**Bridge coordinate measuring machine for engine and gearbox plants**

**Who and why**
- Quality rooms beside machining lines check housings and cylinder blocks by touching and scanning them. They need a machine that an operator loads from the front.
- We plan 150 machines a year. The controller and computer stand apart and are a separate project.

**What it must measure**
- Measuring range at least 800 x 1,150 x 600 mm.
- Work up to 1,000 kg and 600 mm high, which must pass under the raised probe.
- Length error at most 1.2 + L/300 micrometres (L in mm) at 19 to 22 °C, tested to ISO 10360.
- Each axis reaches 400 mm/s.
- Scanning force at most 3 N along any one axis.
- Stylus sets up to 0.5 kg.

**Where it stands**
- Floor space at most 2.0 x 2.8 m with the axes anywhere in their travel. Height at most 3.4 m.
- Table top 750 to 950 mm above the floor, to suit loading trolleys.
- At most 3,500 kg without work.

**People**
- The work space stays open, so no axis may push with more than 300 N.

**What it connects to**
- 230 V mains, and shop air at 6 bar by a G1/4 fitting.
- Customers' fixtures, held by M12 screws.
- Customers' styli, with M5 threads.
- Supplied with a fixture for a V6 cylinder block: 30 kg, 501 mm long, resting on six cast lugs.

**Cost**
- Build cost at most €60,000 without the controller. Tooling must pay back at 150 a year.

**Design reasoning**

**What has to move, and what may stand still**

Two limits pull against each other: 1,000 kg of work, and 300 N of thrust. If the table moves under a fixed bridge, 300 N gives the work alone only 0.3 m/s², before I count the table. So the work stands still and the bridge moves. I estimate 218 kg for bridge, carriage and ram. At 0.7 m/s² that takes 218 x 0.7 = 153 N.

An error of about a micrometre also settles the guides. Ball rails ripple by that much as balls enter and leave the loaded zone. Shop air is there anyway, so every axis runs on air pads with a film of 8 micrometres.

The base is granite, 1,400 x 1,890 x 280. A slab 400 thick would add 0.12 x 1.4 x 1.89 m³, or about 920 kg, and take the machine past 3,500 kg. The slab rests on three elastomer mounts, so an uneven floor can't twist it. Mounts, posts and a welded tube stand bring its top to 860. The cladding is carried by the stand and never touches the stone.

**One guided leg, one that only props**

I could guide the bridge on both sides. But the two feet are 1,364 apart, and a ceramic beam and granite differ by roughly 2 millionths per kelvin. Over the 3 K of the brief that is about 8 micrometres, a whole film. So only the right leg is guided. Its slide wraps a raised granite guide, 180 x 80 at the head, with eight pads on four sides. The left foot floats on one pad.

Two pads of 105 on the guide and one under the foot carry the weight. At 0.18 N/mm² each bears 1,560 N, together 4,680 N against 2,140 N of weight and 500 N of preload from the pads below. With the carriage far left the foot takes 2,140 x 776 / 1,364 = 1,220 N. The front guide pad's load in braking has yet to be worked out.

The belt pulls just above the guide, far to the right of the bridge's middle, so the bridge wants to yaw. With the carriage far left I estimate its centre of mass 0.7 m from the belt: 153 N x 0.7 m = 107 N m. The side pads form two pairs 400 apart, each preloaded with 400 N, so a pad lifts only at 160 N m. At 0.7 m/s² that leaves 1.5 times in hand.

**A beam that doesn't notice the room**

The beam is 150 x 220 with walls of 12. In aluminium, 0.1 K between top and bottom would bow it by 23e-6 x 0.1 x 1,281² / (8 x 220) = 2.1 micrometres, more than the fixed part of the permitted error. Solid granite would weigh 144 kg. Silicon carbide bows by 0.4 micrometres and weighs about 41 kg.

The kiln I can use takes about 1,200 mm, and the beam has to be 1,500. I make the middle 1,198 long and bond a ceramic end into a ground socket at each side. All pads run on the middle piece. At the end of travel, 3 mm of overtravel included, the outermost pad edge is still 4 mm from the joint.

The ram is silicon carbide too, 85 square with walls of 8, between ten pads of 40. Ram and probe weigh about 13 kg, or 128 N. An air cylinder standing over the ram would add its stroke of 700 to a ram that already rises to 2,951, and would break the height limit. I put the cylinder inside the ram instead. Its piston hangs on a rod from the mast. Bore 25.4 less rod 7.94 leaves 457 mm², so the 2.7 bar it is fed carries 123 N of that.

**One drive, three times**

Linear motors would be the dearest item on each axis, and a screw's run-out would push sideways on the films. The cost aim decides for toothed belts and one drive unit used three times: a 400 W servo, a 20:72 belt stage and a 24-tooth pulley. One motor turn moves 33.3 mm. On Y that makes the bridge look like some 90 rotor inertias, so Y and X get a 3:1 gearhead, which divides this by nine. At 500 mm/s those motors turn at 2,700 rpm.

The gearheads also multiply thrust. A slip clutch of 4.6 N m in the large pulley holds it: 4.6 / 0.0191 m = 240 N.

Braking from 500 mm/s takes 179 mm. A switch covers the last 220 of each end of Y and X, where the safety circuit watches the ramp. Behind that stand shock absorbers of 41 J, against 27 J in the bridge.

**A probe that gives way gently**

The probe has three stages, each swinging on two spring-steel leaves by ±2 mm. A plain leaf 0.3 thick would make a stage stiffer than 10 N/mm, far too hard. I thin each leaf to 0.06 at two hinges 4 long, cut by wire so that no cutting force bears on them. That gives an estimated 0.26 N/mm. Moving coils set the force, up to 1.05 N. A small motor under a weight spring balances styli with up to 6 N. The stylus plate is held by an 80 N magnet, and breaks away in a sideways collision.

**Making 150 a year**

Slide, legs, carriage and Z housing are sand-cast in A356, stress-relieved and machined. A billet for the slide alone would weigh over 100 kg, and die-casting tools wouldn't pay back. Sand casting asks for 1° of draft and 4 mm of stock on most machined faces. Walls are about 10 in the legs and 22 round the guides.

Cladding is steel sheet of 1.52, laser-cut and bent, which needs no tools of its own. The crowned covers on the bridge are ABS, formed over simple raised tools. Gibbet, mast bracket and the drives' plates are milled from aluminium bar. Motors, belts, scales, read heads, chains, switches and mounts are bought.

**Order of assembly**

The stand is welded and fitted with its mounts. The granite is lowered on, and the guide bonded, dowelled and bolted to it. Slide and legs follow. The carriage is threaded on the beam before the beam is bolted between the legs. Then come Z housing, ram and counterbalance, then lines and probe. Hood, bridge covers and cladding then close the machine. The cylinder block's fixture is a pallet with a deck and eight rests, of which six carry the block.

**Check against the brief**

- Range: met, 900 x 1,300 x 700 against 800 x 1,150 x 600.
- Work: met by rating, 1,200 kg against 1,000. I estimate 1,950 kg on the left mount, which takes 2,500.
- Height of work: met, 718 from table to stylus ball with the ram up, for 600.
- Length error: to be tested to ISO 10360, after an error budget for 19 to 22 °C.
- Speed: met by gearing, 500 mm/s on all axes against 400.
- Scanning force: to be tested. In Z the weight spring adds 0.5 N/mm: 2 x (0.26 + 0.5) + 1.05 = 2.6 N. The silicone gaiter round the stylus seat adds to that, and only 0.4 N is left for it. Beyond that its fold must be thinner.
- Stylus set: met, 6 N / 9.81 = 0.61 kg against 0.5.
- Floor space and height: met, 1.72 x 2.44 m and 3.05 m, within 2.0 x 2.8 and 3.4; the bridge stays inside the outline at both ends.
- Table top: met, 860, within 750 to 950. Front loading: met, the cladding there ends at 815.
- Mass: estimated at 3,000 kg against 3,500, to be weighed.
- Thrust: met on X and Y at 240 N against 300. **Missed on Z**, which has no clutch and can push with 666 N at the motor's peak. It needs a clutch or a proven current limit. A blow by the moving bridge bypasses the clutch and has to be measured.
- Connections: met. There are 15 M12 inserts in the table for fixtures, an M5 stylus thread, a G1/4 inlet and 230 V motors, fed through the controller. The supplied fixture's base plate covers the inserts and comes off for other fixtures.
- Cylinder block: met, on six rests.
- Cost: not costed. The common drive, belts, sand castings, bent sheet and formed covers serve it. Quotes must still show €60,000, and tools that pay back at 150 a year.

Some weak spots stay open. If drive and safety circuit both fail, the bridge meets its absorbers at full speed and the Y pads touch the granite. Y needs absorbers of a much longer stroke. The soft mounts let the table's end rise by about 0.6 mm as the bridge travels from the middle to the far end. Stiffer mounts must follow if the error budget can't bear that. The beam depends on bonded joints, between its ceramic pieces and at its metal plugs, whose creep has to be tested.

design.py (build123d, millimetres) builds the pieces and their assembly, and ends with product, the parts list, where each made piece names the folder of its shop programs. Part 1 of 9:

FILE: design.py
"""Moving-bridge coordinate measuring machine, measuring range 900 x 1300 x 700.

x = 0 at the left cladding, y = 0 at mid-length, z = 0 on the floor. Pieces of the base and the bridge are built
about that origin, those of the carriage about CARRIAGE, those of ram and probe about RAM, those of a drive about
its countershaft, and repeated pieces about their own.
"""

import math
from collections import namedtuple

from build123d import *


LEFT, RIGHT, FRONT, REAR, DOWN, UP = (-1, 0, 0), (1, 0, 0), (0, -1, 0), (0, 1, 0), (0, 0, -1), (0, 0, 1)
BOTH = (-1, 1)
CUT, KEEP = Mode.SUBTRACT, Mode.INTERSECT
HERE = [Location()]


def at(point, z=UP, x=None):
    """A place at point whose z axis, and x axis if it matters, point the given ways."""
    return Plane(point, x_dir=x, z_dir=z).location


def about(middle, size):
    return middle - size / 2, middle + size / 2


Y_RANGE, X_RANGE, Z_RANGE = (-650, 650), (-450, 450), (-375, 325)  # with its shock absorber pushed home, the probe's casing stays 25 from the drive housing
SPEED = 500  # mm/s; the pads' preload allows 0.7 m/s2 on each axis
OVERTRAVEL = 3  # from the end of a range to its buffer
# So far before each end of Y and X a switch is covered, and stays so. From there the controller's safety circuit holds the speed to the braking ramp,
# 179 long, or else cuts the drive and shorts its motor
SLOW_ZONE = 220

# ---- Stock
STEEL, ALLOY, PLATE, ABS = 1.52, 1.9, 3.04, 3  # cladding, moving covers, brackets, formed shells
GLUE, FORM_DRAFT = 0.05, 3  # bond line; degrees
SEAM = 1  # between two covers
POST = 15.875  # round and hexagon bar
DRAFT, STOCK, CAST_WALL, COVE = 1, 4, 10, 4  # sand castings: degrees, what is left for machining in the parting plane, wall, fillet
SLOPE = math.tan(math.radians(DRAFT))

# ---- Stand
TUBE, TUBE_WALL, ARM, ARM_WALL = 101.6, 4.76, 38.1, 4.76
RING_X, RING_Y, RING_Z = (76.5, 1668.5), 948.5, (208, 208 + TUBE)
RING_MID, RING_AXIS = sum(RING_X) / 2, sum(RING_Z) / 2
SIDE_TUBE_X = (RING_X[0] + TUBE / 2, RING_X[1] - TUBE / 2)
CROSS_LENGTH = RING_X[1] - RING_X[0] - 2 * TUBE
AIRY = 550  # the granite's Airy points
FOOT_LEG, FOOT_PLATE, FOOT_PAD_SIZE, FOOT_HIGH = 108, 19.05, 90, 175
FOOT_PLATE_Z = RING_Z[0] - FOOT_LEG - FOOT_PLATE
FEET = [(x, s * AIRY) for x in SIDE_TUBE_X for s in BOTH]
ISOLATORS = [(330, 0), (1300, -AIRY), (1300, AIRY)]  # three points of support
TIP_STOPS, TIP_GAP = [(330, -AIRY), (330, AIRY)], 3
# Elastomer mounts of 4 kN/mm: the bridge's travel lifts the table's end by 0.6, and the heaviest work, with which the left one carries 1950 kg, sinks that by 1.7
ISOLATOR, ISOLATOR_PAD, ISOLATOR_HEAD = 254, (230, 45), (160, 16)  # its bell; its pad and its levelling head: across, high
ISOLATOR_HIGH, ISOLATOR_BASE, ISOLATOR_FLANGE, ISOLATOR_HOLES, POST_PLATE = 127, 260, 8, 222, 12.7

# ---- Granite
TABLE_TOP, TABLE_X, TABLE_Y, TABLE_BEVEL = 860, (60, 1460), 945, 2
TABLE_BOTTOM = TABLE_TOP - 280
POST_TOP = TABLE_BOTTOM - ISOLATOR_HIGH - POST_PLATE
TRACK_EDGE, TRACK_Z = 222, 780  # the step on which the left foot floats
GRID_X, GRID_Y = (487.5, 737.5, 987.5), (-600, -300, 0, 300, 600)  # M12 inserts
GUIDE_X, GUIDE_Z = (1370, 1550), (960, 1040)  # head of the raised Y guide, which overhangs the table
GUIDE_BOLT_X, GUIDE_BOLT_Y, GUIDE_BOLT_SEAT = 1412, (-800, -400, 0, 400, 800), 980
GUIDE_WASHER, GUIDE_COUNTERBORE = (13, 30, 6), 32  # bedded in resin, it spreads a bolt's 20 kN to 35 N/mm2
GUIDE_DOWEL, GUIDE_DOWELS = (16, 40), [Pos(GUIDE_BOLT_X, s * 880, TABLE_TOP) for s in BOTH]  # they are bonded into both stones, as the guide is bonded down
GUIDE_DOWEL_HOLE = (16.2, 22)
GUIDE_LIFT = [Pos(GUIDE_BOLT_X, s * 600, GUIDE_Z[1]) for s in BOTH]  # M12 inserts for eye bolts
INSERT = {12: (20, 30), 8: (14, 22), 6: (12, 18), 3: (6, 10)}  # thread: outside, length
LIFT_HOLES, LIFT_PIN = [at((x, s * 750, 680), way) for x, way in zip(TABLE_X, (LEFT, RIGHT)) for s in BOTH], (40, 120)

# ---- Cladding
CLAD_Z, CLAD_Y, CLAD_SEAM = (270, 815), 1150, 950
SKIRT_Z, SKIRT_SCREW_Z, SKIRT_CORNER_Z, SKIRT_RETURN = (6, 268), 250, (67, 189), 20
LEDGE = 52  # top flange of the left panel
ARM_Z = CLAD_Z[0] + STEEL + ARM / 2
UPRIGHT_X, UPRIGHT_Y = 25, CLAD_SEAM - SEAM - STEEL - ARM / 2
END_ARM, COVER_ARM_X, CAP_ARM_X, ARM_SCREWS = 190, (200, 1000), (1300, 1540), (45, 160)
COVER_POST_Y, COVER_POST_TOP, COVER_TAB_Z = 980, 800, 775  # they steady the tops of the end covers
LEAN = 0.1  # of the housing's inner wall and the column's edge
HOUSING_FOOT, HOUSING_RIGHT, HOUSING_Y, HOUSING_TOP = 1165, 1680, 1220, 1140
HOUSING_RIM, RIM_EDGE, STRIP_EDGE = 25, 1294, 1595
RAIL_X, RAIL_Z = HOUSING_RIGHT - STEEL - ARM / 2, HOUSING_TOP - STEEL - ARM / 2
RAIL_Y, HEAD_TUBE_Y, HEAD_TUBE_LEFT, RIGHT_UPRIGHT_Y = 1205, 1185, 1262, (-890, 0, 890)
WALL_BOTTOM, WALL_Y, WALL_SCREW_Y, WALL_SCREW_Z = TABLE_TOP + 7, 954, 906, (925, 1082)  # tilted to its tip stops, the table rises 4.8
WALL_NORMAL, WALL_BEND, WALL_HEM = Vector(-1, 0, LEAN).normalized(), 3, 20  # its bends' inner radius; its lower edge turns in so far
STRIP_SCREW_Y = (-780, -390, 0, 390, 780)
SLOT_PLAY = 2  # the slot for a far screw or dowel is so much longer than it is wide
BAND = 1  # the track's band, and the slit under the housing's rims
# The housing's top is closed by a band, which the slide draws to and fro between two spring rollers. Its edges run on rails under the rims
TOP_BAND, TOP_BAND_WIDE, TOP_BAND_TONGUE = 0.5, 330, 260
TOP_BAND_X, TOP_BAND_Z = (RIM_EDGE + STRIP_EDGE) / 2, HOUSING_TOP - STEEL - BAND
ROLL, ROLL_Y, ROLL_AXLE = 40, 1115, 8
ROLL_Z, BAND_RAIL = TOP_BAND_Z + TOP_BAND - ROLL / 2, (34, 45)  # a rail: wide, high
BAND_RAIL_X, BAND_RAIL_Y = RIM_EDGE - BAND_RAIL[0] - TOP_BAND_X, HEAD_TUBE_Y - ARM / 2
FLAP_X, FLAP_Z, FLAP_GAP, FLAP_DEEP = (101, 1037), (472, 812.5), 3, 20
GRIP_Z = (765, 778, 796)  # finger groove: start of the ramp, floor, lip
PIVOT_Y, PIVOT_Z, STAY_RADIUS, STAY_ANGLE, FLAP_OPENS, FLAP_PIN, BRACKET = FLAP_DEEP - CLAD_Y, FLAP_Z[0] + FLAP_DEEP, 40, 78, 90, 8, 6.35
CATCH_X, CATCH_Z, CATCH_LONG = sum(FLAP_X) / 2, 738, 25
LINTEL_X, LINTEL_DEEP = (10, 1190), 50
STAY_WASHER, STAY_SHOULDER = (8.2, 20, 3), 12  # on each stay pin, disc springs press two washers on the cheek with 145 N, which holds the flap's 7.6 N m
SERVICE_X, AIR_PLATE_Y, AIR_UNIT_Z = (400, 800), -965, 690
PORT_PLATE_Y, PORT_Z, PORT_WINDOW, FEED_THROUGH = 1140, 430, ((415, 725), 96), 26
AIR_UNIT, INLET = at((sum(SERVICE_X) / 2, AIR_PLATE_Y, AIR_UNIT_Z), FRONT, RIGHT), at((690, PORT_PLATE_Y, PORT_Z), REAR, RIGHT)
SOCKETS = {name: at((440 + 38 * k, PORT_PLATE_Y, PORT_Z + 20), REAR, RIGHT) for k, name in enumerate(("carriage signals", "z motor", "x motor", "y motor"))}
SIGNAL_SOCKETS = {name: at((628 - 32 * (k % 7), PORT_PLATE_Y, PORT_Z + 20 * (1 if k > 6 else -1)), REAR, RIGHT) for k, name in enumerate((
    "air unit", "y front switch", "y rear switch", "y temperature", "y head", "bridge signals", "z encoder", "y encoder", "x encoder"))}
TRACK_LEFT, TRACK_BLOCK, TRACK_SCREW_Z = 55, 95, 830
TRACK_BLOCK_Y = TABLE_Y - TRACK_BLOCK / 2
TRACK_BLOCK_TOP = TABLE_TOP - ALLOY
TRACK_BAND_WIDE, TRACK_SLOT = 48, 60  # the yoke's cheeks and the foot's hose pass beside the band
TRACK_SHELF_Z, TRACK_SHELF_GAP = 806, 24  # both covers turn in under the band, and catch what falls past its edges
TRACK_SHELF_Y = TABLE_Y - TRACK_BLOCK - 2


def wall_x(z):
    """The leaning face of the drive housing."""
    return HOUSING_FOOT + LEAN * (z - CLAD_Z[0])


# ---- Air bearings, scales, stops
FILM, PAD_THICK, PAD_SEAT, BALL = 0.008, 22, 6, 10
PAD_SIZES, PAD_PORT_Z, PAD_PORT, PAD_FEED, JET, JET_SEAT = (105, 75, 60, 40), 8, 8, 4.2, 3, 3.03  # the jet is bonded in, which seals it as well
SEAT_INSERT = (15.875, 8)  # the hardened cone in which a stud's ball turns: across, high
PAD_RING, PAD_GROOVE = 0.6, (0.8, 0.015)  # the groove that spreads the air: its share of the pad's diameter; width and depth
JET_FACE = FILM + 0.02  # grooves and the room before the jet hold a sixth of the film's air at most, so that no pad hammers
PORT_FACE = (9, 0.6)  # the spot face on which the elbow's ring seals: across, deep
ELBOW, HOSE_HOLE = (7, 24), 8  # the hose leaves so far beside a pad and so high, through a hole in the housing
ELBOW_STEM = at((-PORT_FACE[1], 0, PAD_PORT_Z), RIGHT)
BALL_Z = PAD_THICK - PAD_SEAT + BALL / 2 * math.sqrt(2)
GAP, WALL = 35, 22  # from a guide to the housing round it, and that housing's wall
STUD, STUD_PITCH, STUD_THREAD, STUD_SLOT = 12, 1, (28, 65), (1.6, 2.8)
STUD_HEXAGON = (8, 6)  # across, high: where a wall faces a stud's end, a spanner turns it from the side
PRELOAD, PRELOAD_PITCH, PRELOAD_THREAD, PRELOAD_BORE, DISC_STACK = 16, 1.5, (33, 72), 10.5, (46.3, 52)  # the sprung stud behind each opposing pad
SCALE_WIDE, SCALE_THICK, SCALE_LONG = 15, 3, {"y": 1360, "x": 960, "z": 750}
JACK = (4, 25)  # the set screws on which a read head stands clear of its wall
JACKS = [Pos(x, y, GAP + WALL) for x, y in ((0, -6.5), (-17, 6.5), (17, 6.5))]
READ_HEAD, READ_HEAD_Z = (40, 20), (SCALE_THICK + 1, GAP + WALL - JACK[1])
BUFFER, BUFFER_HIGH, BUFFER_STUD = 25, 10, (6, 18)  # 3.5 mm of squeeze take 4 J; at full speed the ram has 2 J
DAMPER, DAMPER_LONG, DAMPER_STROKE, DAMPER_OUT = 20, 75, 12.7, 2  # bridge and carriage meet shock absorbers, whose bodies stand so far out of their block or nut
DAMPER_NUT = (30, 10)
SWITCH_LONG, SWITCH_OUT, SWITCH_LEAD = 45, BUFFER_HIGH - 3.5, -46  # a switch of Z is set on its thread to trip 2.5 before its buffer
FLAT_SWITCH, FLAT_SWITCH_GAP = ((-9, 23), 20, 8), 5  # from the middle of its face toward its lead, wide, high; slide or carriage pass it at this gap

# ---- Bridge
SLIDE_Y, SLIDE_PADS, SIDE_PADS, TOP_PAD_X, UNDER_PAD_X, SLIDE_BOTTOM = 240, 190, 200, 1496, 1503, 890
SLIDE_X = (GUIDE_X[0] - GAP - WALL, GUIDE_X[1] + GAP + WALL)
SLIDE_TOP, KEEPER_Z = GUIDE_Z[1] + GAP + WALL, GUIDE_Z[0] - GAP
SLIDE_PARTING, SLIDE_RIBS, SLIDE_RIB = SLIDE_TOP - STOCK, (55, 135), 6  # the middle rib ends, and the end frames begin, at these y; they stand so proud
SADDLE_X, SADDLE_Y, SADDLE_TOP, SADDLE_WEB = (1299, 1584), 140, 1165, 8  # hoses run through it
BAND_SEAT_Y, BAND_CLAMP_Z = SADDLE_Y - 3, SADDLE_TOP - WALL / 2  # the top band is clamped to each of its ends
TUNNEL = (SADDLE_X[0] + SADDLE_WEB, SADDLE_X[1] - SADDLE_WEB), (SLIDE_TOP, SADDLE_TOP - WALL)
DOWEL, DOWEL_HOLE, LEG_BOLT_X = (8, 24), (8.02, 16), (1326, 1561)
Y_SCALE_Z, Y_STOP_Y, Y_STOP_Z = 912, Y_RANGE[1] + SLIDE_Y + OVERTRAVEL + DAMPER_STROKE + DAMPER_OUT, 985
Y_STOP, Y_STOP_ARM = (82, 36, 62), (GAP + WALL + 3 + SWITCH_OUT, 26)  # the arm holds the switch beside the slide, which passes 3 from its face: from the guide, long
BEAM_X, BEAM_Y, BEAM_Z, BEAM_WALL, BEAM_BEVEL = (15, 1515), (-90, 60), (1780, 2000), 12, 2
BEAM_MID = tuple(sum(r) / 2 for r in (BEAM_X, BEAM_Y, BEAM_Z))
BEAM_WIDE, BEAM_HIGH = BEAM_Y[1] - BEAM_Y[0], BEAM_Z[1] - BEAM_Z[0]
WAY_X = (101, 1299)  # the one length of the beam on which the pads run; with a shock absorber pushed home their grooves are still on it
BEAM_NECK, GROUT = (20, 1.5), 1.5  # a beam end is relieved beside the ways: long, deep; toughened epoxy grout round each metal plug takes up the bore as fired, and the metal's growth
BEAM_SPIGOT, SOCKET_WALL, SOCKET_CORNER = 60, 10, 8  # spigot, socket and shoulders are ground, and bonded with a line too thin to creep; the corners stay clear as fired
SPIGOT_RELIEF = (4, 1)  # for the wheel, at the shoulder: wide, deep
BEAM_END_LONG = [abs(way - end) for way, end in zip(WAY_X, BEAM_X)]
EAR, EAR_Y, SEAT_WALL, BEAM_PLUG, BEAM_BOLTS = 25, (-100, 70), 25, 40, (80, 140)
EAR_X = (BEAM_X[0] - EAR, BEAM_X[1] + EAR)
PLUG_FLANGE, BEAM_WASHER, BEAM_DOWEL = 6, (10.5, 20, 2), (8, 40)  # the bolts clamp the plug's flange to the ear; the dowels are reamed in when the bridge is square
BEAM_DOWELS = [at((x, BEAM_MID[1], z), way) for x, way in zip(EAR_X, (LEFT, RIGHT)) for z in about(BEAM_MID[2], 160)]
TRAY_X, TRAY_Y, TRAY_Z = (28, 1445), 218, (1689, 1719)
TRAY_SCREW_Y, TRAY_SLEEVE, TRAY_SLOT = 122, (5.2, 7, 2.2), (11, 7.4)  # the tray's left end slides on two sleeves, so that its growth doesn't bend the bridge
DRIVE_LEG_X, DRIVE_LEG_FLANGE, DRIVE_LEG_Y, CORE_HOLE = (1345, 1545), 25, 137, 70
SHROUD_POST_Z, STANDOFF_Z, STANDOFF_STUD = (1290, 1560), (1230, 1640), 12
SHROUD_Z, SHROUD = (1146, TRAY_Z[0] - 2), dict(rim=1440, rim_half=170, corner=1295, half=163, peak=1277, radius=12)
COLUMN_Y, COLUMN_Z, COLUMN_FOOT, COLUMN_RETURN = 225, (1146, 2110), 1372, 52
LEG_Z, LEG_INNER = (866, TRAY_Z[0] - 2), 189
LEG_TOP = dict(rim=27, rim_half=222, corner=-22, half=219, peak=-40, radius=12)
LEG_FOOT = dict(rim=139, rim_half=82, corner=88, half=77, peak=82, radius=12)
LEG_INNER_HALF = (68, 140)  # at the foot, at the top
LEG_LEAN = (LEG_FOOT["peak"] - LEG_TOP["peak"]) / (LEG_Z[1] - LEG_Z[0])
LEG_NORMAL, LEG_RIM = Vector(1, 0, LEG_LEAN).normalized(), Vector(LEG_Z[1] - LEG_Z[0], 0, LEG_FOOT["rim"] - LEG_TOP["rim"]).normalized()
LEG_POST_Z, LEG_RIB_Z, LEG_HALF, LEG_SHELF, LEG_BACK = (1010, 1570), (1150, 1440), (55, 135), 20, (150, 168)
CAP_Z = (TRAY_Z[0] + 2, 2115)
FOOT_X, YOKE, YOKE_TOP, LEG_SOLE = 132, (56, 82), 880, 20
YOKE_SEAT = FOOT_X - 6, [(s * 39, YOKE_TOP + LEG_SOLE + z, 4) for s, z in ((-1, 0), (1, 0), (1, 20), (-1, 20))]  # milled from the side for the screws' heads: its floor and outline
YOKE_SLOT, FOOT_HOSE_Y = (TRACK_BAND_WIDE + 2, 10.5), -45  # the foot's hose runs down along one cheek of the yoke
DRIVER_HOLE = 9  # the foot's stud is set through leg and yoke, before the band is threaded
BELLOWS_Y, BELLOWS_Z, PLEAT, PLEATS = 214, (1700, 2102), 25, 22  # the pleats open to 1040 on the left and 1130 on the right

# ---- Carriage
RAM_X, RAM_Y, RAM_END = 700, -268, 1574
CARRIAGE, RAM = Pos(RAM_X, 0, 0), Pos(RAM_X, RAM_Y, RAM_END)
CARRIAGE_X, CARRIAGE_PADS, CARRIAGE_TOP_PADS, X_SCALE_Z = 160, 112, 104, 1820
CARRIAGE_Y = (BEAM_Y[0] - GAP - WALL, BEAM_Y[1] + GAP + WALL)
CARRIAGE_Z = (BEAM_Z[0] - GAP - WALL, BEAM_Z[1] + GAP + WALL)
SEAT_X = (72, 1353)  # the legs' inner faces under the beam, beyond the shock absorbers' stroke
# The X shock absorbers stand near the height of the carriage's centre of mass, so that even a stop from full speed, 730 N, stays within the pads' preload
X_STOP_Y, X_STOP_Z, X_STOP, X_STOP_HEAD = -70, CARRIAGE_Z[1] - WALL / 2, (50, 25, 2), (30, 16)  # its bar: wide, high, clear of the beam; its head: long, over the axis
X_STRIKE = X_RANGE[1] + OVERTRAVEL + CARRIAGE_X - (BEAM_MID[1] - X_STOP_Y) * SLOPE
X_STOP_FACE = X_STRIKE + DAMPER_STROKE + DAMPER_OUT + DAMPER_NUT[1]
SWITCH_RAIL, SWITCH_RAIL_Y = (SLOW_ZONE + 20, 25.4, 19.05), 90  # it carries the limit switch and the slow switch of one end of X, under the carriage
RAM_SIDE, RAM_WALL, RAM_LONG, RAM_CAP, RAM_PLUG = 85, 8, 1040, 12, 30
RAM_PIN, RAM_PINS = (6, 20), [at((s * (RAM_SIDE / 2 - 1), 24, RAM_LONG - RAM_PLUG / 2), (s, 0, 0)) for s in BOTH]  # the ram hangs on them, beside the pads' tracks
QUILL_HALF = RAM_SIDE / 2 + GAP + WALL  # the Z housing
QUILL_Z = (1905, RAM_END + RAM_LONG + Z_RANGE[0] - OVERTRAVEL - BUFFER_HIGH)
QUILL_PAD_Z, QUILL_FLANGE, SWITCH_EAR, Z_SCALE_X, Z_READ_Z = (1935, 2198), CARRIAGE_Y[0] - RAM_Y - QUILL_HALF, 10, 31, 2120
QUILL_FEET, QUILL_BACK, CAST_END = (72, 132), RAM_Y + QUILL_HALF, 3  # hoses pass between the flange's feet; stock on faces that lie along the parting
QUILL_SLOT = (1934, 2024)  # between the lower feet and the upper, spanners reach the three studs that carriage and housing hide
MAST_FACE, MAST, MAST_Y, MAST_Z = 15, (25.4, 88.9), -96, (2150, 3027)
MAST_BACK, MAST_LUG, GIBBET, GIBBET_LUG = MAST_FACE + MAST[0], 20, 30, 14
MAST_BRACKET_Z, MAST_FOOT = (2090, QUILL_Z[1]), (95, 15)
GIBBET_Z = about(RAM_END + RAM_LONG + RAM_CAP + Z_RANGE[1] + OVERTRAVEL + BUFFER_HIGH + GIBBET / 2, GIBBET)
BALANCE_BORE, BALANCE_TUBE, BALANCE_LONG, BALANCE_ROD, PISTON, PISTON_Z = 25.4, 28.575, 760, 8, 12, 2190
PISTON_GAP, ROD_BAR, ROD_THREADS = 0.006, 7.938, [(PISTON_Z - PISTON / 2, PISTON_Z + PISTON), (GIBBET_Z[1], GIBBET_Z[1] + 18)]  # only plain rod enters the bush
ROD_BUSH, ROD_BUSH_SEAT = (7.96, 11.11, 12.7), 11.14  # bore, outside, length; the rod seals in it by its gap, so it is bonded in, with rod and piston to centre it
# The rod only pulls. It hangs on a spherical washer DIN 6319, whose seat is free to shift on the gibbet, so it can't push the ram aside
ROD_HOLE, ROD_WASHER, ROD_WASHER_HIGH, ROD_WASHER_BALL = 11, 17, 5.2, 12
ROD_HANGER = Pos(RAM_X, RAM_Y, GIBBET_Z[1])
ROD_CLIP, ROD_LIFT = (15, 1), 0.5  # across, thick; under the gibbet it keeps the washer in its seat while the air is off
HOOD_X, SHOULDER_X = 150, 188
HOOD_BACK = [(-376, 3003), (-102, 3052), (95, 3052), (95, 2590), (196, 2490), (196, 2112), (222, 2086), (222, 1734)]
CHIN = [(-221, 1710), (-436, 1827)]  # rear and front edge
CHIN_ALONG = Vector(0, CHIN[1][0] - CHIN[0][0], CHIN[1][1] - CHIN[0][1]).normalized()
CHIN_NORMAL = Vector(0, CHIN_ALONG.Z, -CHIN_ALONG.Y)
ROOF_ALONG = Vector(0, HOOD_BACK[1][0] - HOOD_BACK[0][0], HOOD_BACK[1][1] - HOOD_BACK[0][1]).normalized()
ROOF_NORMAL = Vector(0, -ROOF_ALONG.Z, ROOF_ALONG.Y)
CROWN = {1800: (-437.5, -463, -503), 3030: (-374.5, -382.5, -399)}  # height: seam, corner, peak
GROOVE_END, GROOVE_RADIUS, GROOVE_DEEP, CROWN_FLARE = 2306, 9, 3, 0.12
HOOD_FLANGE, HOOD_EAR = 22, dict(x=130, y=(-130, 110), step=2126, top_y=(-110, 30), top=2152)
HOOD_BARS, HOOD_BAR = [(MAST_Y, 2535), (84, 2535)], 12.7
VENTS = [(2505, 107, 165), (2487, 107, 180)]  # height, from, to
SHOULDER = [(-409, 2242), (75, 2242), (224, 2112), (224, 1734), (-215, 1734), (-433, 1853)]
SHOULDER_SCREWS, FRONT_TIE_Z = [(-89, 2137), (90, 2112)], 2100

# ---- Drives: 5M belts 15 wide
PITCH, BELT_WIDE, BELT_BACK, BELT_UP = 5, 15, 1.8, 20
MOTOR_TEETH, WHEEL_TEETH, PULLEY_TEETH = 20, 72, 24
MOTOR_OFFSET, DRIVE_FOOT, DRIVE_SCREWS = 101.5, 82, 32
DRIVE_PLATE_Z, MOTOR_FACE, STAGE_Z = (14, 44), 36, 56
WHEEL_Z = about(STAGE_Z, 18)
MOTOR_SIDE, MOTOR_CIRCLE, MOTOR_SPIGOT, MOTOR_SHAFT, MOTOR_LONG, BRAKE_LONG = 60, 70, 50, 14, 110, 35  # servo 60
MOTOR_TORQUE, MOTOR_PEAK, EFFICIENCY = 1.27, 3.8, 0.93  # N m
SLIP_TORQUE, CLUTCH, CLUTCH_HUB, WHEEL_WEB = 4.6, 45, 24, 6  # N m; across its linings and its hub; what it grips
GEARHEAD_RATIO, GEARHEAD_LONG = 3, 70
MOTOR_LOBE, MOTOR_PLATE_EDGE, TAKE_UP = MOTOR_SIDE / 2 + 4, 43, 2  # the motor's plate slides so far each way, and tensions the reduction belt
PULLEY_SET_SCREW = (5, 6)  # it ends below the roots of the teeth
SHAFT, BEARING, BEARING_WIDE, KEY = 12, 28, 8, (4, 14)  # bearing 6001
CIRCLIP, CIRCLIP_GROOVE = (1.2, 3, 4.8), (29.4, 1.3)  # DIN 472 28: thick, wide, at its eyes; its groove: across, wide
CIRCLIPS = [Pos(0, 0, DRIVE_PLATE_Z[0] + BEARING_WIDE), at((0, 0, DRIVE_PLATE_Z[1] - BEARING_WIDE), DOWN, RIGHT)]  # each is the shoulder of a bearing
CLAMP_Y, PULLEY_HALF, PULLEY_FACE, KEY_Z = -29, 10, about(0, BELT_WIDE + 2), (0, STAGE_Z - 1)
CLAMP, CLAMP_PLATE, SQUEEZE, TOOTH = (50, 30), 7, 0.2, (3.2, 2.2)  # five teeth of each of the belt's ends lie in the plate; a groove's width and depth
BELT_RADIUS = PULLEY_TEETH * PITCH / math.pi / 2 - 0.57
GUARD = ((-64, 64), (-64, MOTOR_OFFSET + MOTOR_LOBE + STEEL), 72.5)  # over the Y reduction stage, which lies under the soft top band
GUARD_EARTH = at((GUARD[0][0], MOTOR_OFFSET, STAGE_Z + 1), LEFT)
MOTOR_SOCKETS = [at((s * 12, MOTOR_SIDE / 2 + 13, -30), DOWN) for s in BOTH]  # power M17, encoder M12
MOTOR, MOTOR_FLAT, MOTOR_BOX = Pos(0, MOTOR_OFFSET, MOTOR_FACE), 6.5, (46, (-22, -2))
Y_BELT_X, X_BELT_Y, Z_WHEEL_Z = 1420, 15, 2125
DRIVES = {"y": at((Y_BELT_X, TABLE_Y - 17 + DRIVE_FOOT, GUIDE_Z[1] + BELT_UP), UP, FRONT),
          "x": at((EAR_X[1] - EAR / 2 + DRIVE_FOOT, X_BELT_Y, BEAM_Z[1] + BELT_UP), UP, LEFT),
          "z": at((RAM_X + MAST_FACE - BELT_UP, MAST_Y, Z_WHEEL_Z), LEFT, UP)}
BELT_SPAN = {"y": 1932, "x": BEAM_X[1] - BEAM_X[0] + EAR + DRIVE_FOOT, "z": 880}
CLAMP_AT = {"y": 815, "x": 820, "z": 503}  # the Z clamp stays 5 clear of drive and idler at the buffers
IDLERS = {a: f * Pos(BELT_SPAN[a], 0, 0) for a, f in DRIVES.items()}
CLAMPS = {a: f * Pos(CLAMP_AT[a], 0, 0) for a, f in DRIVES.items()}
DEGREES_A_MM = 360 / (PULLEY_TEETH * PITCH)
THRUST_A_NM = WHEEL_TEETH / MOTOR_TEETH * EFFICIENCY * 2000 * math.pi / (PULLEY_TEETH * PITCH)
SLIP_THRUST = SLIP_TORQUE * 2000 * math.pi / (PULLEY_TEETH * PITCH)

# ---- Probe, from the end of the ram
HEAD, HEAD_FLANGE, CASING_END, CASING_WALL, HEAD_END = 88, -17, -203, 2, -218
# The head is closed and calibrated on the bench. Its shank enters the ram's plug, a pin sets its turn, and two cone points draw it up
HEAD_JOINT, HEAD_ROOF, HEAD_GRIP = -10, -20, 5.5  # the face at which it parts from the ram; the flange's underside; what its screws pass through
SHANK, SHANK_PILOT, SHANK_GROOVE = (36, 12), (8, 4), (3.5, 0.5)  # across, long; its vee: deep, and below the cone points
HEAD_PIN, HEAD_PIN_PLACE = (4, 10), Pos(-28, 0, HEAD_JOINT)
CONE_SCREW, CONE_TIP = (5, 16), 1.25
CONE_SCREWS = [at((0, 0, HEAD_JOINT / 2), way) * Pos(0, 0, SHANK[0] / 2 - SHANK_GROOVE[0] + SHANK_GROOVE[1] + CONE_TIP / 2 + CONE_SCREW[1]) for way in (RIGHT, REAR)]
CONTACT, CONTACTS = (11.9, 10), Pos(25, -20, HEAD_JOINT)  # sprung pins in the ram meet pads in the head
CAP_TAPER, CAP_MARK = 8, (2.381, 9, 1.9)  # degrees; a recess in the cap's left side: wide, long, deep from the casing
CAP_MARKS = [(y, CASING_END - 7) for y in (-8, 18)]
GROOVE, GROOVES, CASING_SCREW_Z = (1.5, 0.6), [CASING_END + 23 + 11 * k for k in range(4)], (-180, -122, -64)
HEAD_POST, PROBE_TRAVEL = 9.525, 2
HEAD_POST_AT = HEAD / 2 - CASING_WALL - HEAD_POST / 2
STOP_PLATE_Z = (CASING_END + 2, CASING_END + 5.42)  # between cap and posts; it stops the stylus seat both ways in z, so that no leaf takes a blow
STAGE, STAGE_WIDE, STAGE_BLOCK, LEAF, STAGE_HOLES = 44, 40, 8, 0.3, 13
LEAF_HINGE, LEAF_WINDOW = (4, 0.06, 0.2), (16, (-17, -5))  # a leaf bends at two hinges over its whole width: long, thick, radius at their ends; the coils' leads pass its window
STAGE_TOP, LEAF_BAR = -95, PLATE  # the two leaves of a stage give 0.26 N/mm, and each 7000 N/mm edgewise
STAGES = [at((0, STAGE / 2, -52), REAR, UP), Pos(0, 0, STAGE_TOP), Pos(0, 0, STAGE_TOP - STAGE) * Rot(0, 0, -90)]  # z, x, y; each moves along its own x
HANGER_Y, HANGER_END, TONGUE = (STAGE / 2, 41), -135, 36.5  # the link's tongue lies in a groove of the hanger, which guards the z stage until the stop plate is in
HANGER_WINDOW = (20, (-129, -80))  # the spring stands free in it
WEIGHT_SPRING, SPRING_SEAT = (14, 0.9, 26), Pos(0, 33, STAGE_TOP)  # across, wire, fitted length; it carries stages and styli, 10 N, and is too stocky to buckle
SPRING_CUP, SPRING_CUP_PIN = 1.5, (3, 2)  # a cup centres each of its ends: thick; its pin: across, long
SPRING_CUPS = [SPRING_SEAT * Pos(0, 0, -SPRING_CUP - WEIGHT_SPRING[2]), SPRING_SEAT * at((0, 0, -SPRING_CUP), DOWN)]
TARE, TARE_NOSE, TARE_ROD, TARE_STROKE = (10, 35), (8, 5), 3, 12  # the motor under the spring adds up to 6 N, until the z stage floats at its middle
TARE_MOTOR = SPRING_SEAT * Pos(0, 0, HANGER_END - STAGE_TOP)
# The drive of a stage: a coil in a pot magnet gives 8.3 N/A, up to 1.05 N, and beside it a core moves in a differential coil. z lies along the travel, from the pot's mouth
ACTUATOR, SENSOR_AXIS = at((-4, 0, -20), RIGHT, REAR), Pos(14.5, -4, 0)
POT, POT_BORE, FORCE_MAGNET, POLE = (14, 24), (20, 10), (14, 6), (14, 4)
FORCE_COIL, SENSOR_COIL, CORE, CORE_STEM, CARRIER_Z = (15, 19, (-7.5, 3.5)), (4.2, 7, (-13, -1)), (3.5, 7), 1.5, (11, 19)
SEAT, SEAT_NECK, SEAT_Z, STYLUS_PLATE, STYLUS_PLATE_Z = 44, 18, STAGE_TOP - 2 * STAGE, 69, (-238, -228)
SEAT_FACE, SEAT_MAGNET, MAGNET_GAP = STYLUS_PLATE_Z[1] + 1.7, (20, 22), 0.2  # without current the magnet pulls with 80 N across its gap; a pulse in its coil frees the plate in a changer's rack
SEAT_BORE, SEAT_CHANNEL, CHANNEL_ANGLE = 6, (4.763, 6), -45  # its leads rise through the neck, and leave under the y stage: wide, deep
SEAT_BOSS, PLATE_RECESS, LEAD_IN = 25, (25.6, 2.5), 1  # the magnet's boss centres the plate by its recess, before the rollers meet the balls: across, deep
MAGNET_FACE = STYLUS_PLATE_Z[1] - PLATE_RECESS[1] + MAGNET_GAP
SEAT_BALL, SEAT_ROLLER, SEAT_CIRCLE, BALL_SPREAD = 4, (3, 6), 18.5, 5  # each of three rollers lies between two balls
KEY_PIN, KEY_HOLE = (3, 10), 3.5  # turned any other way, the plate stands on this pin, too far off for the magnet to hold it flat
KEY_PLACE = Rot(0, 0, 180) * Pos(SEAT_CIRCLE, 0, STYLUS_PLATE_Z[1])
GAITER_SIDES, GAITER_INSIDE, GAITER_LIP, GAITER_FOLD, GAITER_SKIN = (66, 62, 72), 60, (21.45, 3), (23.4, 28.8, 5), 0.6  # from below; its lip: radius, high; its rolling fold: from, to, high
PLATE_BOSS, PLATE_GROOVE, PLATE_NOTCH = 34, (4, 6, 2), (3.175, 5)  # the groove in its rim: from, to, deep; a notch: wide, high
RACK_BALL, RACK_CIRCLE, ROLLER_SLOT = 3, 29, (9, 3.175)  # groove, notches and balls locate the plate in a changer's rack
CUBE, CUBE_FACE = 22.225, 25  # the corners are cut back to a circle on its top and bottom
CUBE_Z = (STYLUS_PLATE_Z[0] - CUBE, STYLUS_PLATE_Z[0])
STYLUS_CROSS, STYLUS_ANGLE, STYLUS_FACE, STYLUS_LONG, STYLUS_BALL, STYLUS_THREAD = -264, 38, 8, 60, 6, 3.5

# ---- Pallet, fixture and work
BASE_PLATE_X, BASE_PLATE_Y, BASE_PLATE_TOP = (385, 1090), 700, TABLE_TOP + 12.7
FIXTURE = Pos(805, -92, BASE_PLATE_TOP)
PALLET, DECK, DECK_Z = (330, 545, 18), (285, 510), (86, 100)
DECK_POSTS = [(sx * 128, sy * 240) for sx in BOTH for sy in BOTH]
HANDLE_Y, HANDLE_HOLES, HANDLE_HIGH = 248, 110, 40
SUPPORTS = [(s * 125, y + 30 * s) for s in BOTH for y in (-138, -13, 112)] + [(s * 35, -236) for s in BOTH]
SUPPORT_TOP, SUPPORT_HEAD, SUPPORT_PIN, SUPPORT_NECK = 163, (30, 33), (6, 15), (4.6, 2)
WORK_Y, WORK_RELIEF, WORK_DRAFT = (-221, 280), 14, 4  # its ends; how far bosses and flanges stand out; degrees
WORK_SUMP, WORK_LEDGE, WORK_CRANK, WORK_TOP = DECK_Z[1] + 8, SUPPORT_TOP + SUPPORT_HEAD[1], 164, 333  # the ledge is where its lugs lie on the supports
WORK_BANK = at((-103, 0, WORK_CRANK + 103), (-1, 0, 1), REAR)  # the left deck; y runs down it
WORK_BORES, WORK_BORE, WORK_BARREL = (-152, 17, 186), 86, 106
WORK_STAGGER = 16  # the right bank stands so much further back
WORK_DECK, WORK_HEAD_BOLTS = (64, 12), (38, 46)  # a deck: up to its edge at the valley, thick; the head bolts, along and across from each bore
WORK_BULKHEADS, WORK_CASE, WORK_RAIL = (-190, -75, 110, 270), (84, 98), (100, 10)  # the crankcase's radius at its bulkheads and between them; the sump's rail: half width, thick
WORK_CHEST, WORK_CHEST_AT, WORK_OIL_WAYS = (104, 146, 26), (18, 227), [(18, 267), (38, 255)]  # wide, high, deep; its middle
WORK_BOSSES, WORK_LUGS = [(-41, 274), (-70, 223), (74, 274), (88, 230), (76, 171)], [(130, 218), (120, 182), (38, 308)]  # on the front; round each half of the bell flange
WORK_POCKETS = [[(-76, 122, 8), (-36, 122, 8), (-36, 166, 8), (-84, 166, 8)], [(-22, 122, 8), (66, 122, 8), (72, 150, 8), (-22, 150, 8)],  # between the ribs of its front wall
                [(-86, 176, 8), (-64, 176, 8), (-64, 262, 6), (-74, 268, 6), (-94, 246, 10)], [(-57, 176, 6), (-38, 176, 6), (-38, 262, 6), (-57, 262, 6)],
                [(-66, 280, 6), (-2, 280, 6), (-2, 319, 6), (-36, 319, 8)], [(5, 286, 6), (60, 286, 6), (35, 319, 8), (5, 319, 6)], [(62, 184, 6), (88, 184, 8), (94, 246, 10), (76, 268, 6), (62, 268, 6)]]

# ---- Cables and hoses, with their diameters, then the order in which they lie in the clamps
LINES = {"foot air": 4, "x motor": 6.9, "x encoder": 5.5, "bridge signals": 6, "z motor": 8, "z encoder": 5.5, "carriage signals": 8, "carriage air": 6, "y air": 6, "bridge earth": 4.2, "y head": 4.3,
         "probe": 5.5, "balance air": 4}
X_LINES, Z_LINES = ["z motor", "z encoder", "carriage signals", "carriage air"], ["balance air", "probe"]
RISER_LINES = ["foot air", "x motor", "x encoder", "bridge signals", *X_LINES]
Y_LINES = ["y air", "bridge earth", "y head", *RISER_LINES[1:]]
LINE_CLAMP, LINE_GRIP = (7.9, 12.7), 0.4  # a clamp's half: thickness, width; its grooves are so much tighter than the lines
LINE_PITCH = {len(Y_LINES): 9, len(RISER_LINES): 9, len(X_LINES): 8, len(Z_LINES): 7}  # by the number of lines in a clamp
RISER_X, RISER_HALF = TUNNEL[0][1] + 4.5, 50  # the lines rise side by side through the slit beside the saddle
RISER_SHAFT = 23  # before the clamps are in, the plugs of 21 pass it, and the recess that is cast under it in the slide's wall
CHAIN_HIGH, CHAIN_SIDE, CHAIN_BAR, CHAIN_LINK, CHAIN_END = 30, 4, 4, 40, 35
CHAIN_FLOOR = CHAIN_HIGH / 2 - LINE_CLAMP[0]  # of an end bracket, under its clamp
Chain = namedtuple("Chain", "lines place radius lower upper")  # place: the fixed clamp, z toward the bend, y toward the other run; lower, upper: the straight runs from each clamp
CHAINS = {"y": Chain(Y_LINES, at((1544, 0, RING_Z[1] + STEEL + CHAIN_HIGH / 2), FRONT, RIGHT), 125, 470, 380),
          "x": Chain(X_LINES, at((685, 152, TRAY_Z[0] + ALLOY + CHAIN_HIGH / 2), LEFT, FRONT), 75, 305, 275),
          "z": Chain(Z_LINES, at((RAM_X - 124, -130, 2601), DOWN, RIGHT), 50, 210, 235)}
CHAIN_ENDS = {a: c.place * Pos(0, 2 * c.radius, c.lower - c.upper) for a, c in CHAINS.items()}
TROUGH_Y, TROUGH_HIGH, CHAIN_ARM_Y, CHAIN_ANGLE_X = (-900, 620), 22, (-140, -65), (-70, -25)
CHAIN_WALL_X, CHAIN_WALL_Y, CHAIN_WALL_TOP = (45, 1000), (182.5, 208), 1875  # it stands between the X chain and the left bellows
MANIFOLD, MANIFOLD_PITCH, TIE_MOUNT, GROMMET = (86, 30, 19), 11, (19, 5), (6, 9.5, 13, 1.5)
MANIFOLDS = [at((SLIDE_X[1], 0, 1030), RIGHT, REAR), at((RAM_X, CARRIAGE_Y[0], 1845), FRONT, RIGHT), at((RAM_X, RAM_Y - QUILL_HALF, 2045), FRONT, RIGHT)]
AIR_TRUNK_X, REGULATOR, REGULATOR_SIZE = 840, at((RAM_X - 95, CARRIAGE_Y[1], 2000), REAR, DOWN), 36
REGULATOR_PORTS = [at((s * REGULATOR_SIZE / 2, 0, 12), (s, 0, 0)) for s in BOTH[::-1]]  # in, out
BALANCE_FEED, BALANCE_VENT = Pos(0, -9, 0), Pos(22, -22, 0)
BUSH, BUSHES = (12, 16), [Pos(-22, -22, RAM_LONG + RAM_CAP), CONTACTS * at((0, 0, RAM_PLUG - HEAD_JOINT - 16), DOWN)]  # they grip the probe's cable at both ends of the ram
BALANCE_ELBOW = BALANCE_FEED * at((-RAM_SIDE / 2, 0, RAM_LONG + RAM_CAP / 2), (0, -2, 1), LEFT) * Pos(-ELBOW_STEM.position)
AIR_PORTS = {"in": (-105, 31, 8), "y air": (90, 31, 6), "carriage air": (110, 31, 6)}  # along, out, tube
AIR_UNIT_SOCKET = at((135, 0, 31), RIGHT)
DISTRIBUTOR, X_DISTRIBUTOR = (100, 40, 18), at((1470, -DRIVE_LEG_Y, 1470), FRONT, UP)
DISTRIBUTOR_PORTS, DISTRIBUTOR_TRUNK = [Pos(x, s * 9, DISTRIBUTOR[2]) for s in BOTH for x in (-22, 0, 22)], at((-DISTRIBUTOR[0] / 2 - 10, 0, DISTRIBUTOR[2] / 2), LEFT)
SENSOR = (20, 8, 5)

# ---- Boards, and the nets on their sockets from pin 1 on
BOARD, BOARD_SPACER = 1.6, 8
PROBE_BOARD, PROBE_BOARD_SIZE = at((HEAD_POST_AT - HEAD_POST / 2 - BOARD, 0, -114), RIGHT, REAR), (82, 136)
LEAD_HOLE, LEAD_HOLES = 3.2, {"force": [(11, 53), (12, 3), (0, -40)], "sensor": [(-8, 52), (12, -8), (-2, -52)], "tare": [(27, -52)], "release": [(-18, -56)]}  # the leads come through beside their stages
LEAD_GROMMET, LEAD_GROMMETS = (1.2, LEAD_HOLE + 0.1, 5.5, 1), [RAM * PROBE_BOARD * Pos(*p) for spots in LEAD_HOLES.values() for p in spots]  # bore, groove, rim, lip
LEAD_PADS = {"force": [(9, 42), (23, 3), (0, -30)], "sensor": [(1, 46), (12, -18), (-2, -62)], "tare": [(25, -42)], "release": [(-18, -46)]}
JUNCTION_BOARD, JUNCTION_BOARD_SIZE = at((45, CARRIAGE_Y[1] + BOARD_SPACER, 1995), REAR, LEFT), (100, 60)
JUNCTION_SOCKETS = {"carriage signals": (-12, -1), "x head": (26, -1), "z head": (-27, 1), "z low switch": (25, 1), "z high switch": (10, 1), "probe": (-6, 1)}  # along the lower or the upper edge
TRUNK_SOCKET, TRUNK_PEGS = (JUNCTION_SOCKETS["carriage signals"][0], -21), (13.7, 4.32, 3)  # Micro-Fit 2x7; its pegs: apart, ahead of the pins, across
NETS = {name: nets.split() for name, nets in {
    "carriage signals": "+24V X_CLK+ X_DATA+ Z_CLK+ Z_DATA+ PROBE_A Z_LOW GND X_CLK- X_DATA- Z_CLK- Z_DATA- PROBE_B Z_HIGH", "probe": "+5V GND PROBE_A PROBE_B", "z tare": "TARE+ TARE-", "z release": "+5V RELEASE",
    **{f"{a} head": "+5V GND {0}_CLK+ {0}_CLK- {0}_DATA+ {0}_DATA-".format(a.upper()) for a in "xz"}, **{f"z {side} switch": f"+24V_FUSED Z_{side.upper()} GND" for side in ("low", "high")},
    **{f"{a} force": "{0}_FORCE+ {0}_FORCE-".format(a.upper()) for a in "zxy"}, **{f"{a} sensor": f"CARRIER+ {a.upper()}_TAP CARRIER-" for a in "zxy"}}.items()}


def clamp_long(lines):
    return (len(lines) + 2) * LINE_PITCH[len(lines)]


def in_clamp(lines, name):
    """Where a line lies along its clamp."""
    return ((len(lines) - 1) / 2 - lines.index(name)) * LINE_PITCH[len(lines)]


def clamp_screws(lines):
    return [at((s * (clamp_long(lines) - LINE_PITCH[len(lines)]) / 2, LINE_CLAMP[0], 0), REAR) for s in BOTH]


# A clamp's place: x across the lines, z along them, y away from what it is screwed to
Y_CLAMPS, X_CLAMPS, Z_CLAMPS = [[c.place, CHAIN_ENDS[a] * Rot(180, 0, 0)] for a, c in CHAINS.items()]
RISER_CLAMPS = [at((RISER_X, 0, z), UP, FRONT) for z in (KEEPER_Z - WALL / 2, SADDLE_TOP + DRIVE_LEG_FLANGE / 2)]
RISER_SEAT, RISER_GUARD = RISER_X - LINE_CLAMP[0], RISER_CLAMPS[1] * Pos(0, STEEL, 0)

# ---- Places of repeated pieces
GUIDE_MID = sum(GUIDE_Z) / 2
Y_TOP_PADS = [at((TOP_PAD_X, s * SLIDE_PADS, GUIDE_Z[1]), UP, RIGHT) for s in BOTH]  # x points to a pad's port
Y_SIDE_PADS = [at((x, s * SIDE_PADS, GUIDE_MID), way, (0, -s, 0)) for x, way in zip(GUIDE_X, (LEFT, RIGHT)) for s in BOTH]
Y_UNDER_PADS = [at((UNDER_PAD_X, s * SLIDE_PADS, GUIDE_Z[0]), DOWN, (0, -s, 0)) for s in BOTH]
FOOT_PAD = at((FOOT_X, 0, TRACK_Z), UP, FRONT)
# The sprung pads under the beam stand at its rear edge, and so hold the carriage against the overhang of the Z axis
X_PADS = [at((s * CARRIAGE_TOP_PADS, BEAM_Y[0] + 40, BEAM_Z[1]), UP, (-s, 1, 0)) for s in BOTH] + [at((s * CARRIAGE_PADS, y, z), way, (-s, 0, 0)) for y, z, way in (
    (BEAM_Y[1] - 33, BEAM_Z[0], DOWN), (BEAM_Y[0], BEAM_Z[0] + 40, FRONT), (BEAM_Y[1], BEAM_MID[2] + 20, REAR))
    for s in BOTH] + [at((0, BEAM_Y[0], BEAM_Z[1] - 35), FRONT, DOWN)]

Z_PADS = [at((x, RAM_Y + y, z), way, port) for z, port in zip(QUILL_PAD_Z, (UP, DOWN)) for x, y, way in (
    (0, -RAM_SIDE / 2, FRONT), (-RAM_SIDE / 2, 0, LEFT), (RAM_SIDE / 2, 0, RIGHT), (-21, RAM_SIDE / 2, REAR), (21, RAM_SIDE / 2, REAR))]
HUGE, LARGE, MEDIUM, SMALL = PAD_SIZES  # at 0.18 N/mm2 they carry 1560, 795, 510 and 225 N
PADS = [(p, d) for d, spots in ((HUGE, [*Y_TOP_PADS, FOOT_PAD]), (LARGE, Y_SIDE_PADS[:2]), (MEDIUM, [*Y_SIDE_PADS[2:], *Y_UNDER_PADS])) for p in spots]
PADS += [(CARRIAGE * p, d) for d, spots in ((LARGE, X_PADS[:2]), (MEDIUM, X_PADS[2:]), (SMALL, Z_PADS)) for p in spots]
OPPOSING = [*Y_SIDE_PADS[2:], *Y_UNDER_PADS, *[CARRIAGE * p for p in (*X_PADS[2:4], *X_PADS[6:8], *Z_PADS[0:3:2], *Z_PADS[5:8:2])]]
# Their disc springs. Paired, 400 N, hold the bridge square at rated thrust; stiff give 320 N; light, 180 N, are on the ram, and under the slide's heavier front
SPRUNG_BY = ["Paired"] * 2 + ["Light"] + ["Stiff"] * 5 + ["Light"] * 4
STUDS = [p for p, _ in PADS if p not in OPPOSING]
STUD_NUTS = [p * Pos(0, 0, GAP - 6 if p is FOOT_PAD else GAP + WALL) for p in STUDS]
ELBOWS = [p * Pos(d / 2, 0, 0) for p, d in PADS]
READ_HEADS = {"y": at((GUIDE_X[0], 0, Y_SCALE_Z), LEFT, REAR), "x": at((RAM_X, BEAM_Y[1], X_SCALE_Z), REAR, RIGHT),
              "z": at((RAM_X + Z_SCALE_X, RAM_Y - RAM_SIDE / 2, Z_READ_Z), FRONT, UP)}
JACK_SCREWS = [f * p for f in READ_HEADS.values() for p in JACKS]
SCALES = {a: READ_HEADS[a] * Pos(shift, 0, 0) for a, shift in (("y", 0), ("x", sum(X_RANGE) / 2), ("z", -sum(Z_RANGE) / 2))}
SCALE_CLAMPS = [p * Rot(0, 0, a) * Pos(0, SCALE_WIDE / 2, 0) for p in SCALES.values() for a in (0, 180)]
Y_STOPS = [at((GUIDE_X[0], s * Y_STOP_Y, Y_STOP_Z), (0, -s, 0), LEFT) for s in BOTH]
Y_STOP_DAMPER, Y_STOP_SWITCH = Pos(GAP + WALL / 2, 0, 0), at((Y_STOP_ARM[0], 0, Y_STOP_Y - Y_RANGE[1] - SLIDE_Y - 1), LEFT, UP)
X_STOPS = [at((RAM_X + s * X_STOP_FACE, X_STOP_Y, X_STOP_Z), (-s, 0, 0), UP) for s in BOTH]
DAMPERS = [p * Y_STOP_DAMPER for p in Y_STOPS] + [p * Pos(0, 0, DAMPER_NUT[1]) for p in X_STOPS]
DAMPER_NUTS = [p * Pos(0, 0, -Y_STOP[1] - DAMPER_NUT[1]) for p in DAMPERS[:2]] + X_STOPS
SWITCH_RAILS = [at((RAM_X + s * (X_RANGE[1] + CARRIAGE_X - SLOW_ZONE / 2), SWITCH_RAIL_Y, TRAY_Z[0] + ALLOY), UP, (-s, 0, 0)) for s in BOTH]
Y_SLOW_SWITCHES = [at((TABLE_X[1], s * (Y_RANGE[1] + SLIDE_Y - SLOW_ZONE), KEEPER_Z - WALL / 2), RIGHT, DOWN) for s in BOTH]  # the keeper's edge covers them
FLAT_SWITCHES = Y_SLOW_SWITCHES + [p * at((s * SLOW_ZONE / 2, 0, SWITCH_RAIL[2]), UP, (-s, 0, 0)) for p in SWITCH_RAILS for s in BOTH]
Z_BUFFERS = [at((0, -180, QUILL_Z[1])), at((0, -195, GIBBET_Z[0]), DOWN)]
Z_SWITCHES = [at((-43, -158, QUILL_Z[1])), at((0, -225, GIBBET_Z[0]), DOWN)]
BUFFERS = [CARRIAGE * p for p in Z_BUFFERS]
SWITCHES = [*[p * Y_STOP_SWITCH for p in Y_STOPS], *[CARRIAGE * p for p in Z_SWITCHES]]
BELLOWS = [at((x, 0, sum(BELLOWS_Z) / 2), (s, 0, 0), (0, s, 0)) for x, s in zip(EAR_X, (1, -1))]
BELLOWS_LONG = [abs(RAM_X - x) - SHOULDER_X for x in EAR_X]
BEAM_PLUGS = [Pos(BEAM_X[0], *BEAM_MID[1:]), Pos(BEAM_X[1], *BEAM_MID[1:]) * Rot(0, 0, 180)]
BAR_SET_SCREW = at(((MAST_FACE + MAST_BACK) / 2, HOOD_BARS[0][0] + HOOD_BAR / 2 + 8, HOOD_BARS[0][1]), REAR)
ROOF, CHIN_FRAME = at((0, *HOOD_BACK[0]), ROOF_NORMAL, RIGHT), at((0, *CHIN[0]), CHIN_NORMAL, RIGHT)
TRACK_BLOCKS = [Pos(0, s * TRACK_BLOCK_Y, 0) for s in BOTH]
SIDE_TUBES = [Pos(RING_X[0], 0, 0), Pos(RING_X[1], 0, 0) * Rot(0, 0, 180)]
END_TUBES = [Pos(RING_MID, -RING_Y, 0), Pos(RING_MID, RING_Y, 0) * Rot(0, 0, 180)]
CROSS_TUBES = [Pos(RING_MID, s * AIRY - TUBE / 2, 0) for s in (-1, 0, 1)]
SIDE_ARMS = [at((RING_X[0], s * UPRIGHT_Y, ARM_Z), LEFT, UP) for s in (-1, 0, 1)]
LEFT_UPRIGHTS = [Pos(UPRIGHT_X, s * UPRIGHT_Y, 0) * Rot(0, 0, 180 * (s < 0)) for s in (-1, 0, 1)]
END_ARMS = [at((x, s * RING_Y, ARM_Z), (0, s, 0), UP) for s in BOTH for x in (*COVER_ARM_X, *CAP_ARM_X)]
COVER_POSTS = [Pos(x, s * COVER_POST_Y, 0) * Rot(0, 0, 180 * (s < 0)) for s in BOTH for x in COVER_ARM_X]
WALL_TABS = [at((wall_x(sum(WALL_SCREW_Z) / 2), s * WALL_SCREW_Y, sum(WALL_SCREW_Z) / 2), WALL_NORMAL, (s * LEAN, 0, s)) * Pos(0, 0, -STEEL) for s in BOTH]
CAP_FLOORS, CAP_RIMS = [[Pos(0, 0, z) * Rot(angle, 0, 0) for angle in (0, 180)] for z in (CLAD_Z[0] + STEEL / 2, HOUSING_TOP - STEEL / 2)]
TOP_BANDS = [Pos(TOP_BAND_X, 0, 0) * Rot(0, 0, angle) for angle in (0, 180)]  # the band's front half and the left rail, then the others
BAND_CLAMPS = [p * at((0, -BAND_SEAT_Y - TOP_BAND, BAND_CLAMP_Z), FRONT, RIGHT) for p in TOP_BANDS]
FLAP_SIDES = [at((FLAP_X[0], PIVOT_Y, PIVOT_Z), RIGHT, REAR), at((FLAP_X[1] - PLATE, PIVOT_Y, PIVOT_Z), RIGHT, REAR)]
FLAP_BRACKETS = [FLAP_SIDES[0] * Pos(0, 0, -FLAP_GAP - BRACKET), FLAP_SIDES[1] * Pos(0, 0, PLATE + FLAP_GAP)]
STAY_PIN = (STAY_RADIUS * math.cos(math.radians(STAY_ANGLE)), STAY_RADIUS * math.sin(math.radians(STAY_ANGLE)))
FLAP_PINS, STAY_PINS = [[at((x, PIVOT_Y + y, PIVOT_Z + z), way) for x, way in ((FLAP_X[0] - FLAP_GAP, RIGHT), (FLAP_X[1] + FLAP_GAP, LEFT))] for y, z in ((0, 0), STAY_PIN)]
STAY_WASHERS = [p * Pos(0, 0, z) for z in (0, FLAP_GAP + PLATE) for p in STAY_PINS]
DOWELS = [Pos(x, 0, SADDLE_TOP) for x in LEG_BOLT_X]
# M8 threads for the shipping brackets, which come off when the machine is set up. They tie slide and foot to the table's inserts, and the carriage to the support leg
SHIPPING = {"Y slide": [at((SLIDE_X[0], s * 30, 1000), LEFT) for s in BOTH], "Foot yoke": [at((FOOT_X + YOKE[0] / 2, s * 14, YOKE_TOP - 9), RIGHT) for s in BOTH],
            "Carriage": [at((20 - CARRIAGE_X, CARRIAGE_Y[0], z), FRONT) for z in (1735, 1765)], "Support leg": [at((SEAT_X[0] - SEAT_WALL / 2, EAR_Y[0], z), FRONT) for z in (1735, 1765)]}
STAND_EARTHS, BRIDGE_EARTH = [Pos(x, RING_Y - 60, RING_Z[1]) for x in (945, 1225)], at((SLIDE_X[1], 35, 960), RIGHT)
EARTH_STUDS = [*STAND_EARTHS, BRIDGE_EARTH, DRIVES["y"] * GUARD_EARTH, at((660, PORT_PLATE_Y, PORT_Z + 30), REAR)]  # the last takes the protective conductor from the controller; its plate is screwed to bare spots on the stand
STYLI = [Pos(0, 0, STYLUS_CROSS) * Rot(0, s * STYLUS_ANGLE, 0) * Pos(0, 0, -STYLUS_FACE) for s in BOTH]
STAGE_BLOCKS = [f * p for f in STAGES for p in (Pos(), Pos(0, 0, -STAGE) * Rot(0, 180, 0))]
ACTUATORS = [RAM * f * ACTUATOR for f in STAGES]
SEAT_POINTS = [Rot(0, 0, 120 * k) * Pos(SEAT_CIRCLE, 0, STYLUS_PLATE_Z[1]) for k in range(3)]
RACK_BALLS = [Rot(0, 0, 120 * k - 30) * at((RACK_CIRCLE, 0, STYLUS_PLATE_Z[0] + 1), DOWN) for k in range(3)]
PLATE_NOTCHES = [Rot(0, 0, 90 * k) * Pos(STYLUS_PLATE / 2, 0, STYLUS_PLATE_Z[0]) for k in range(4)]
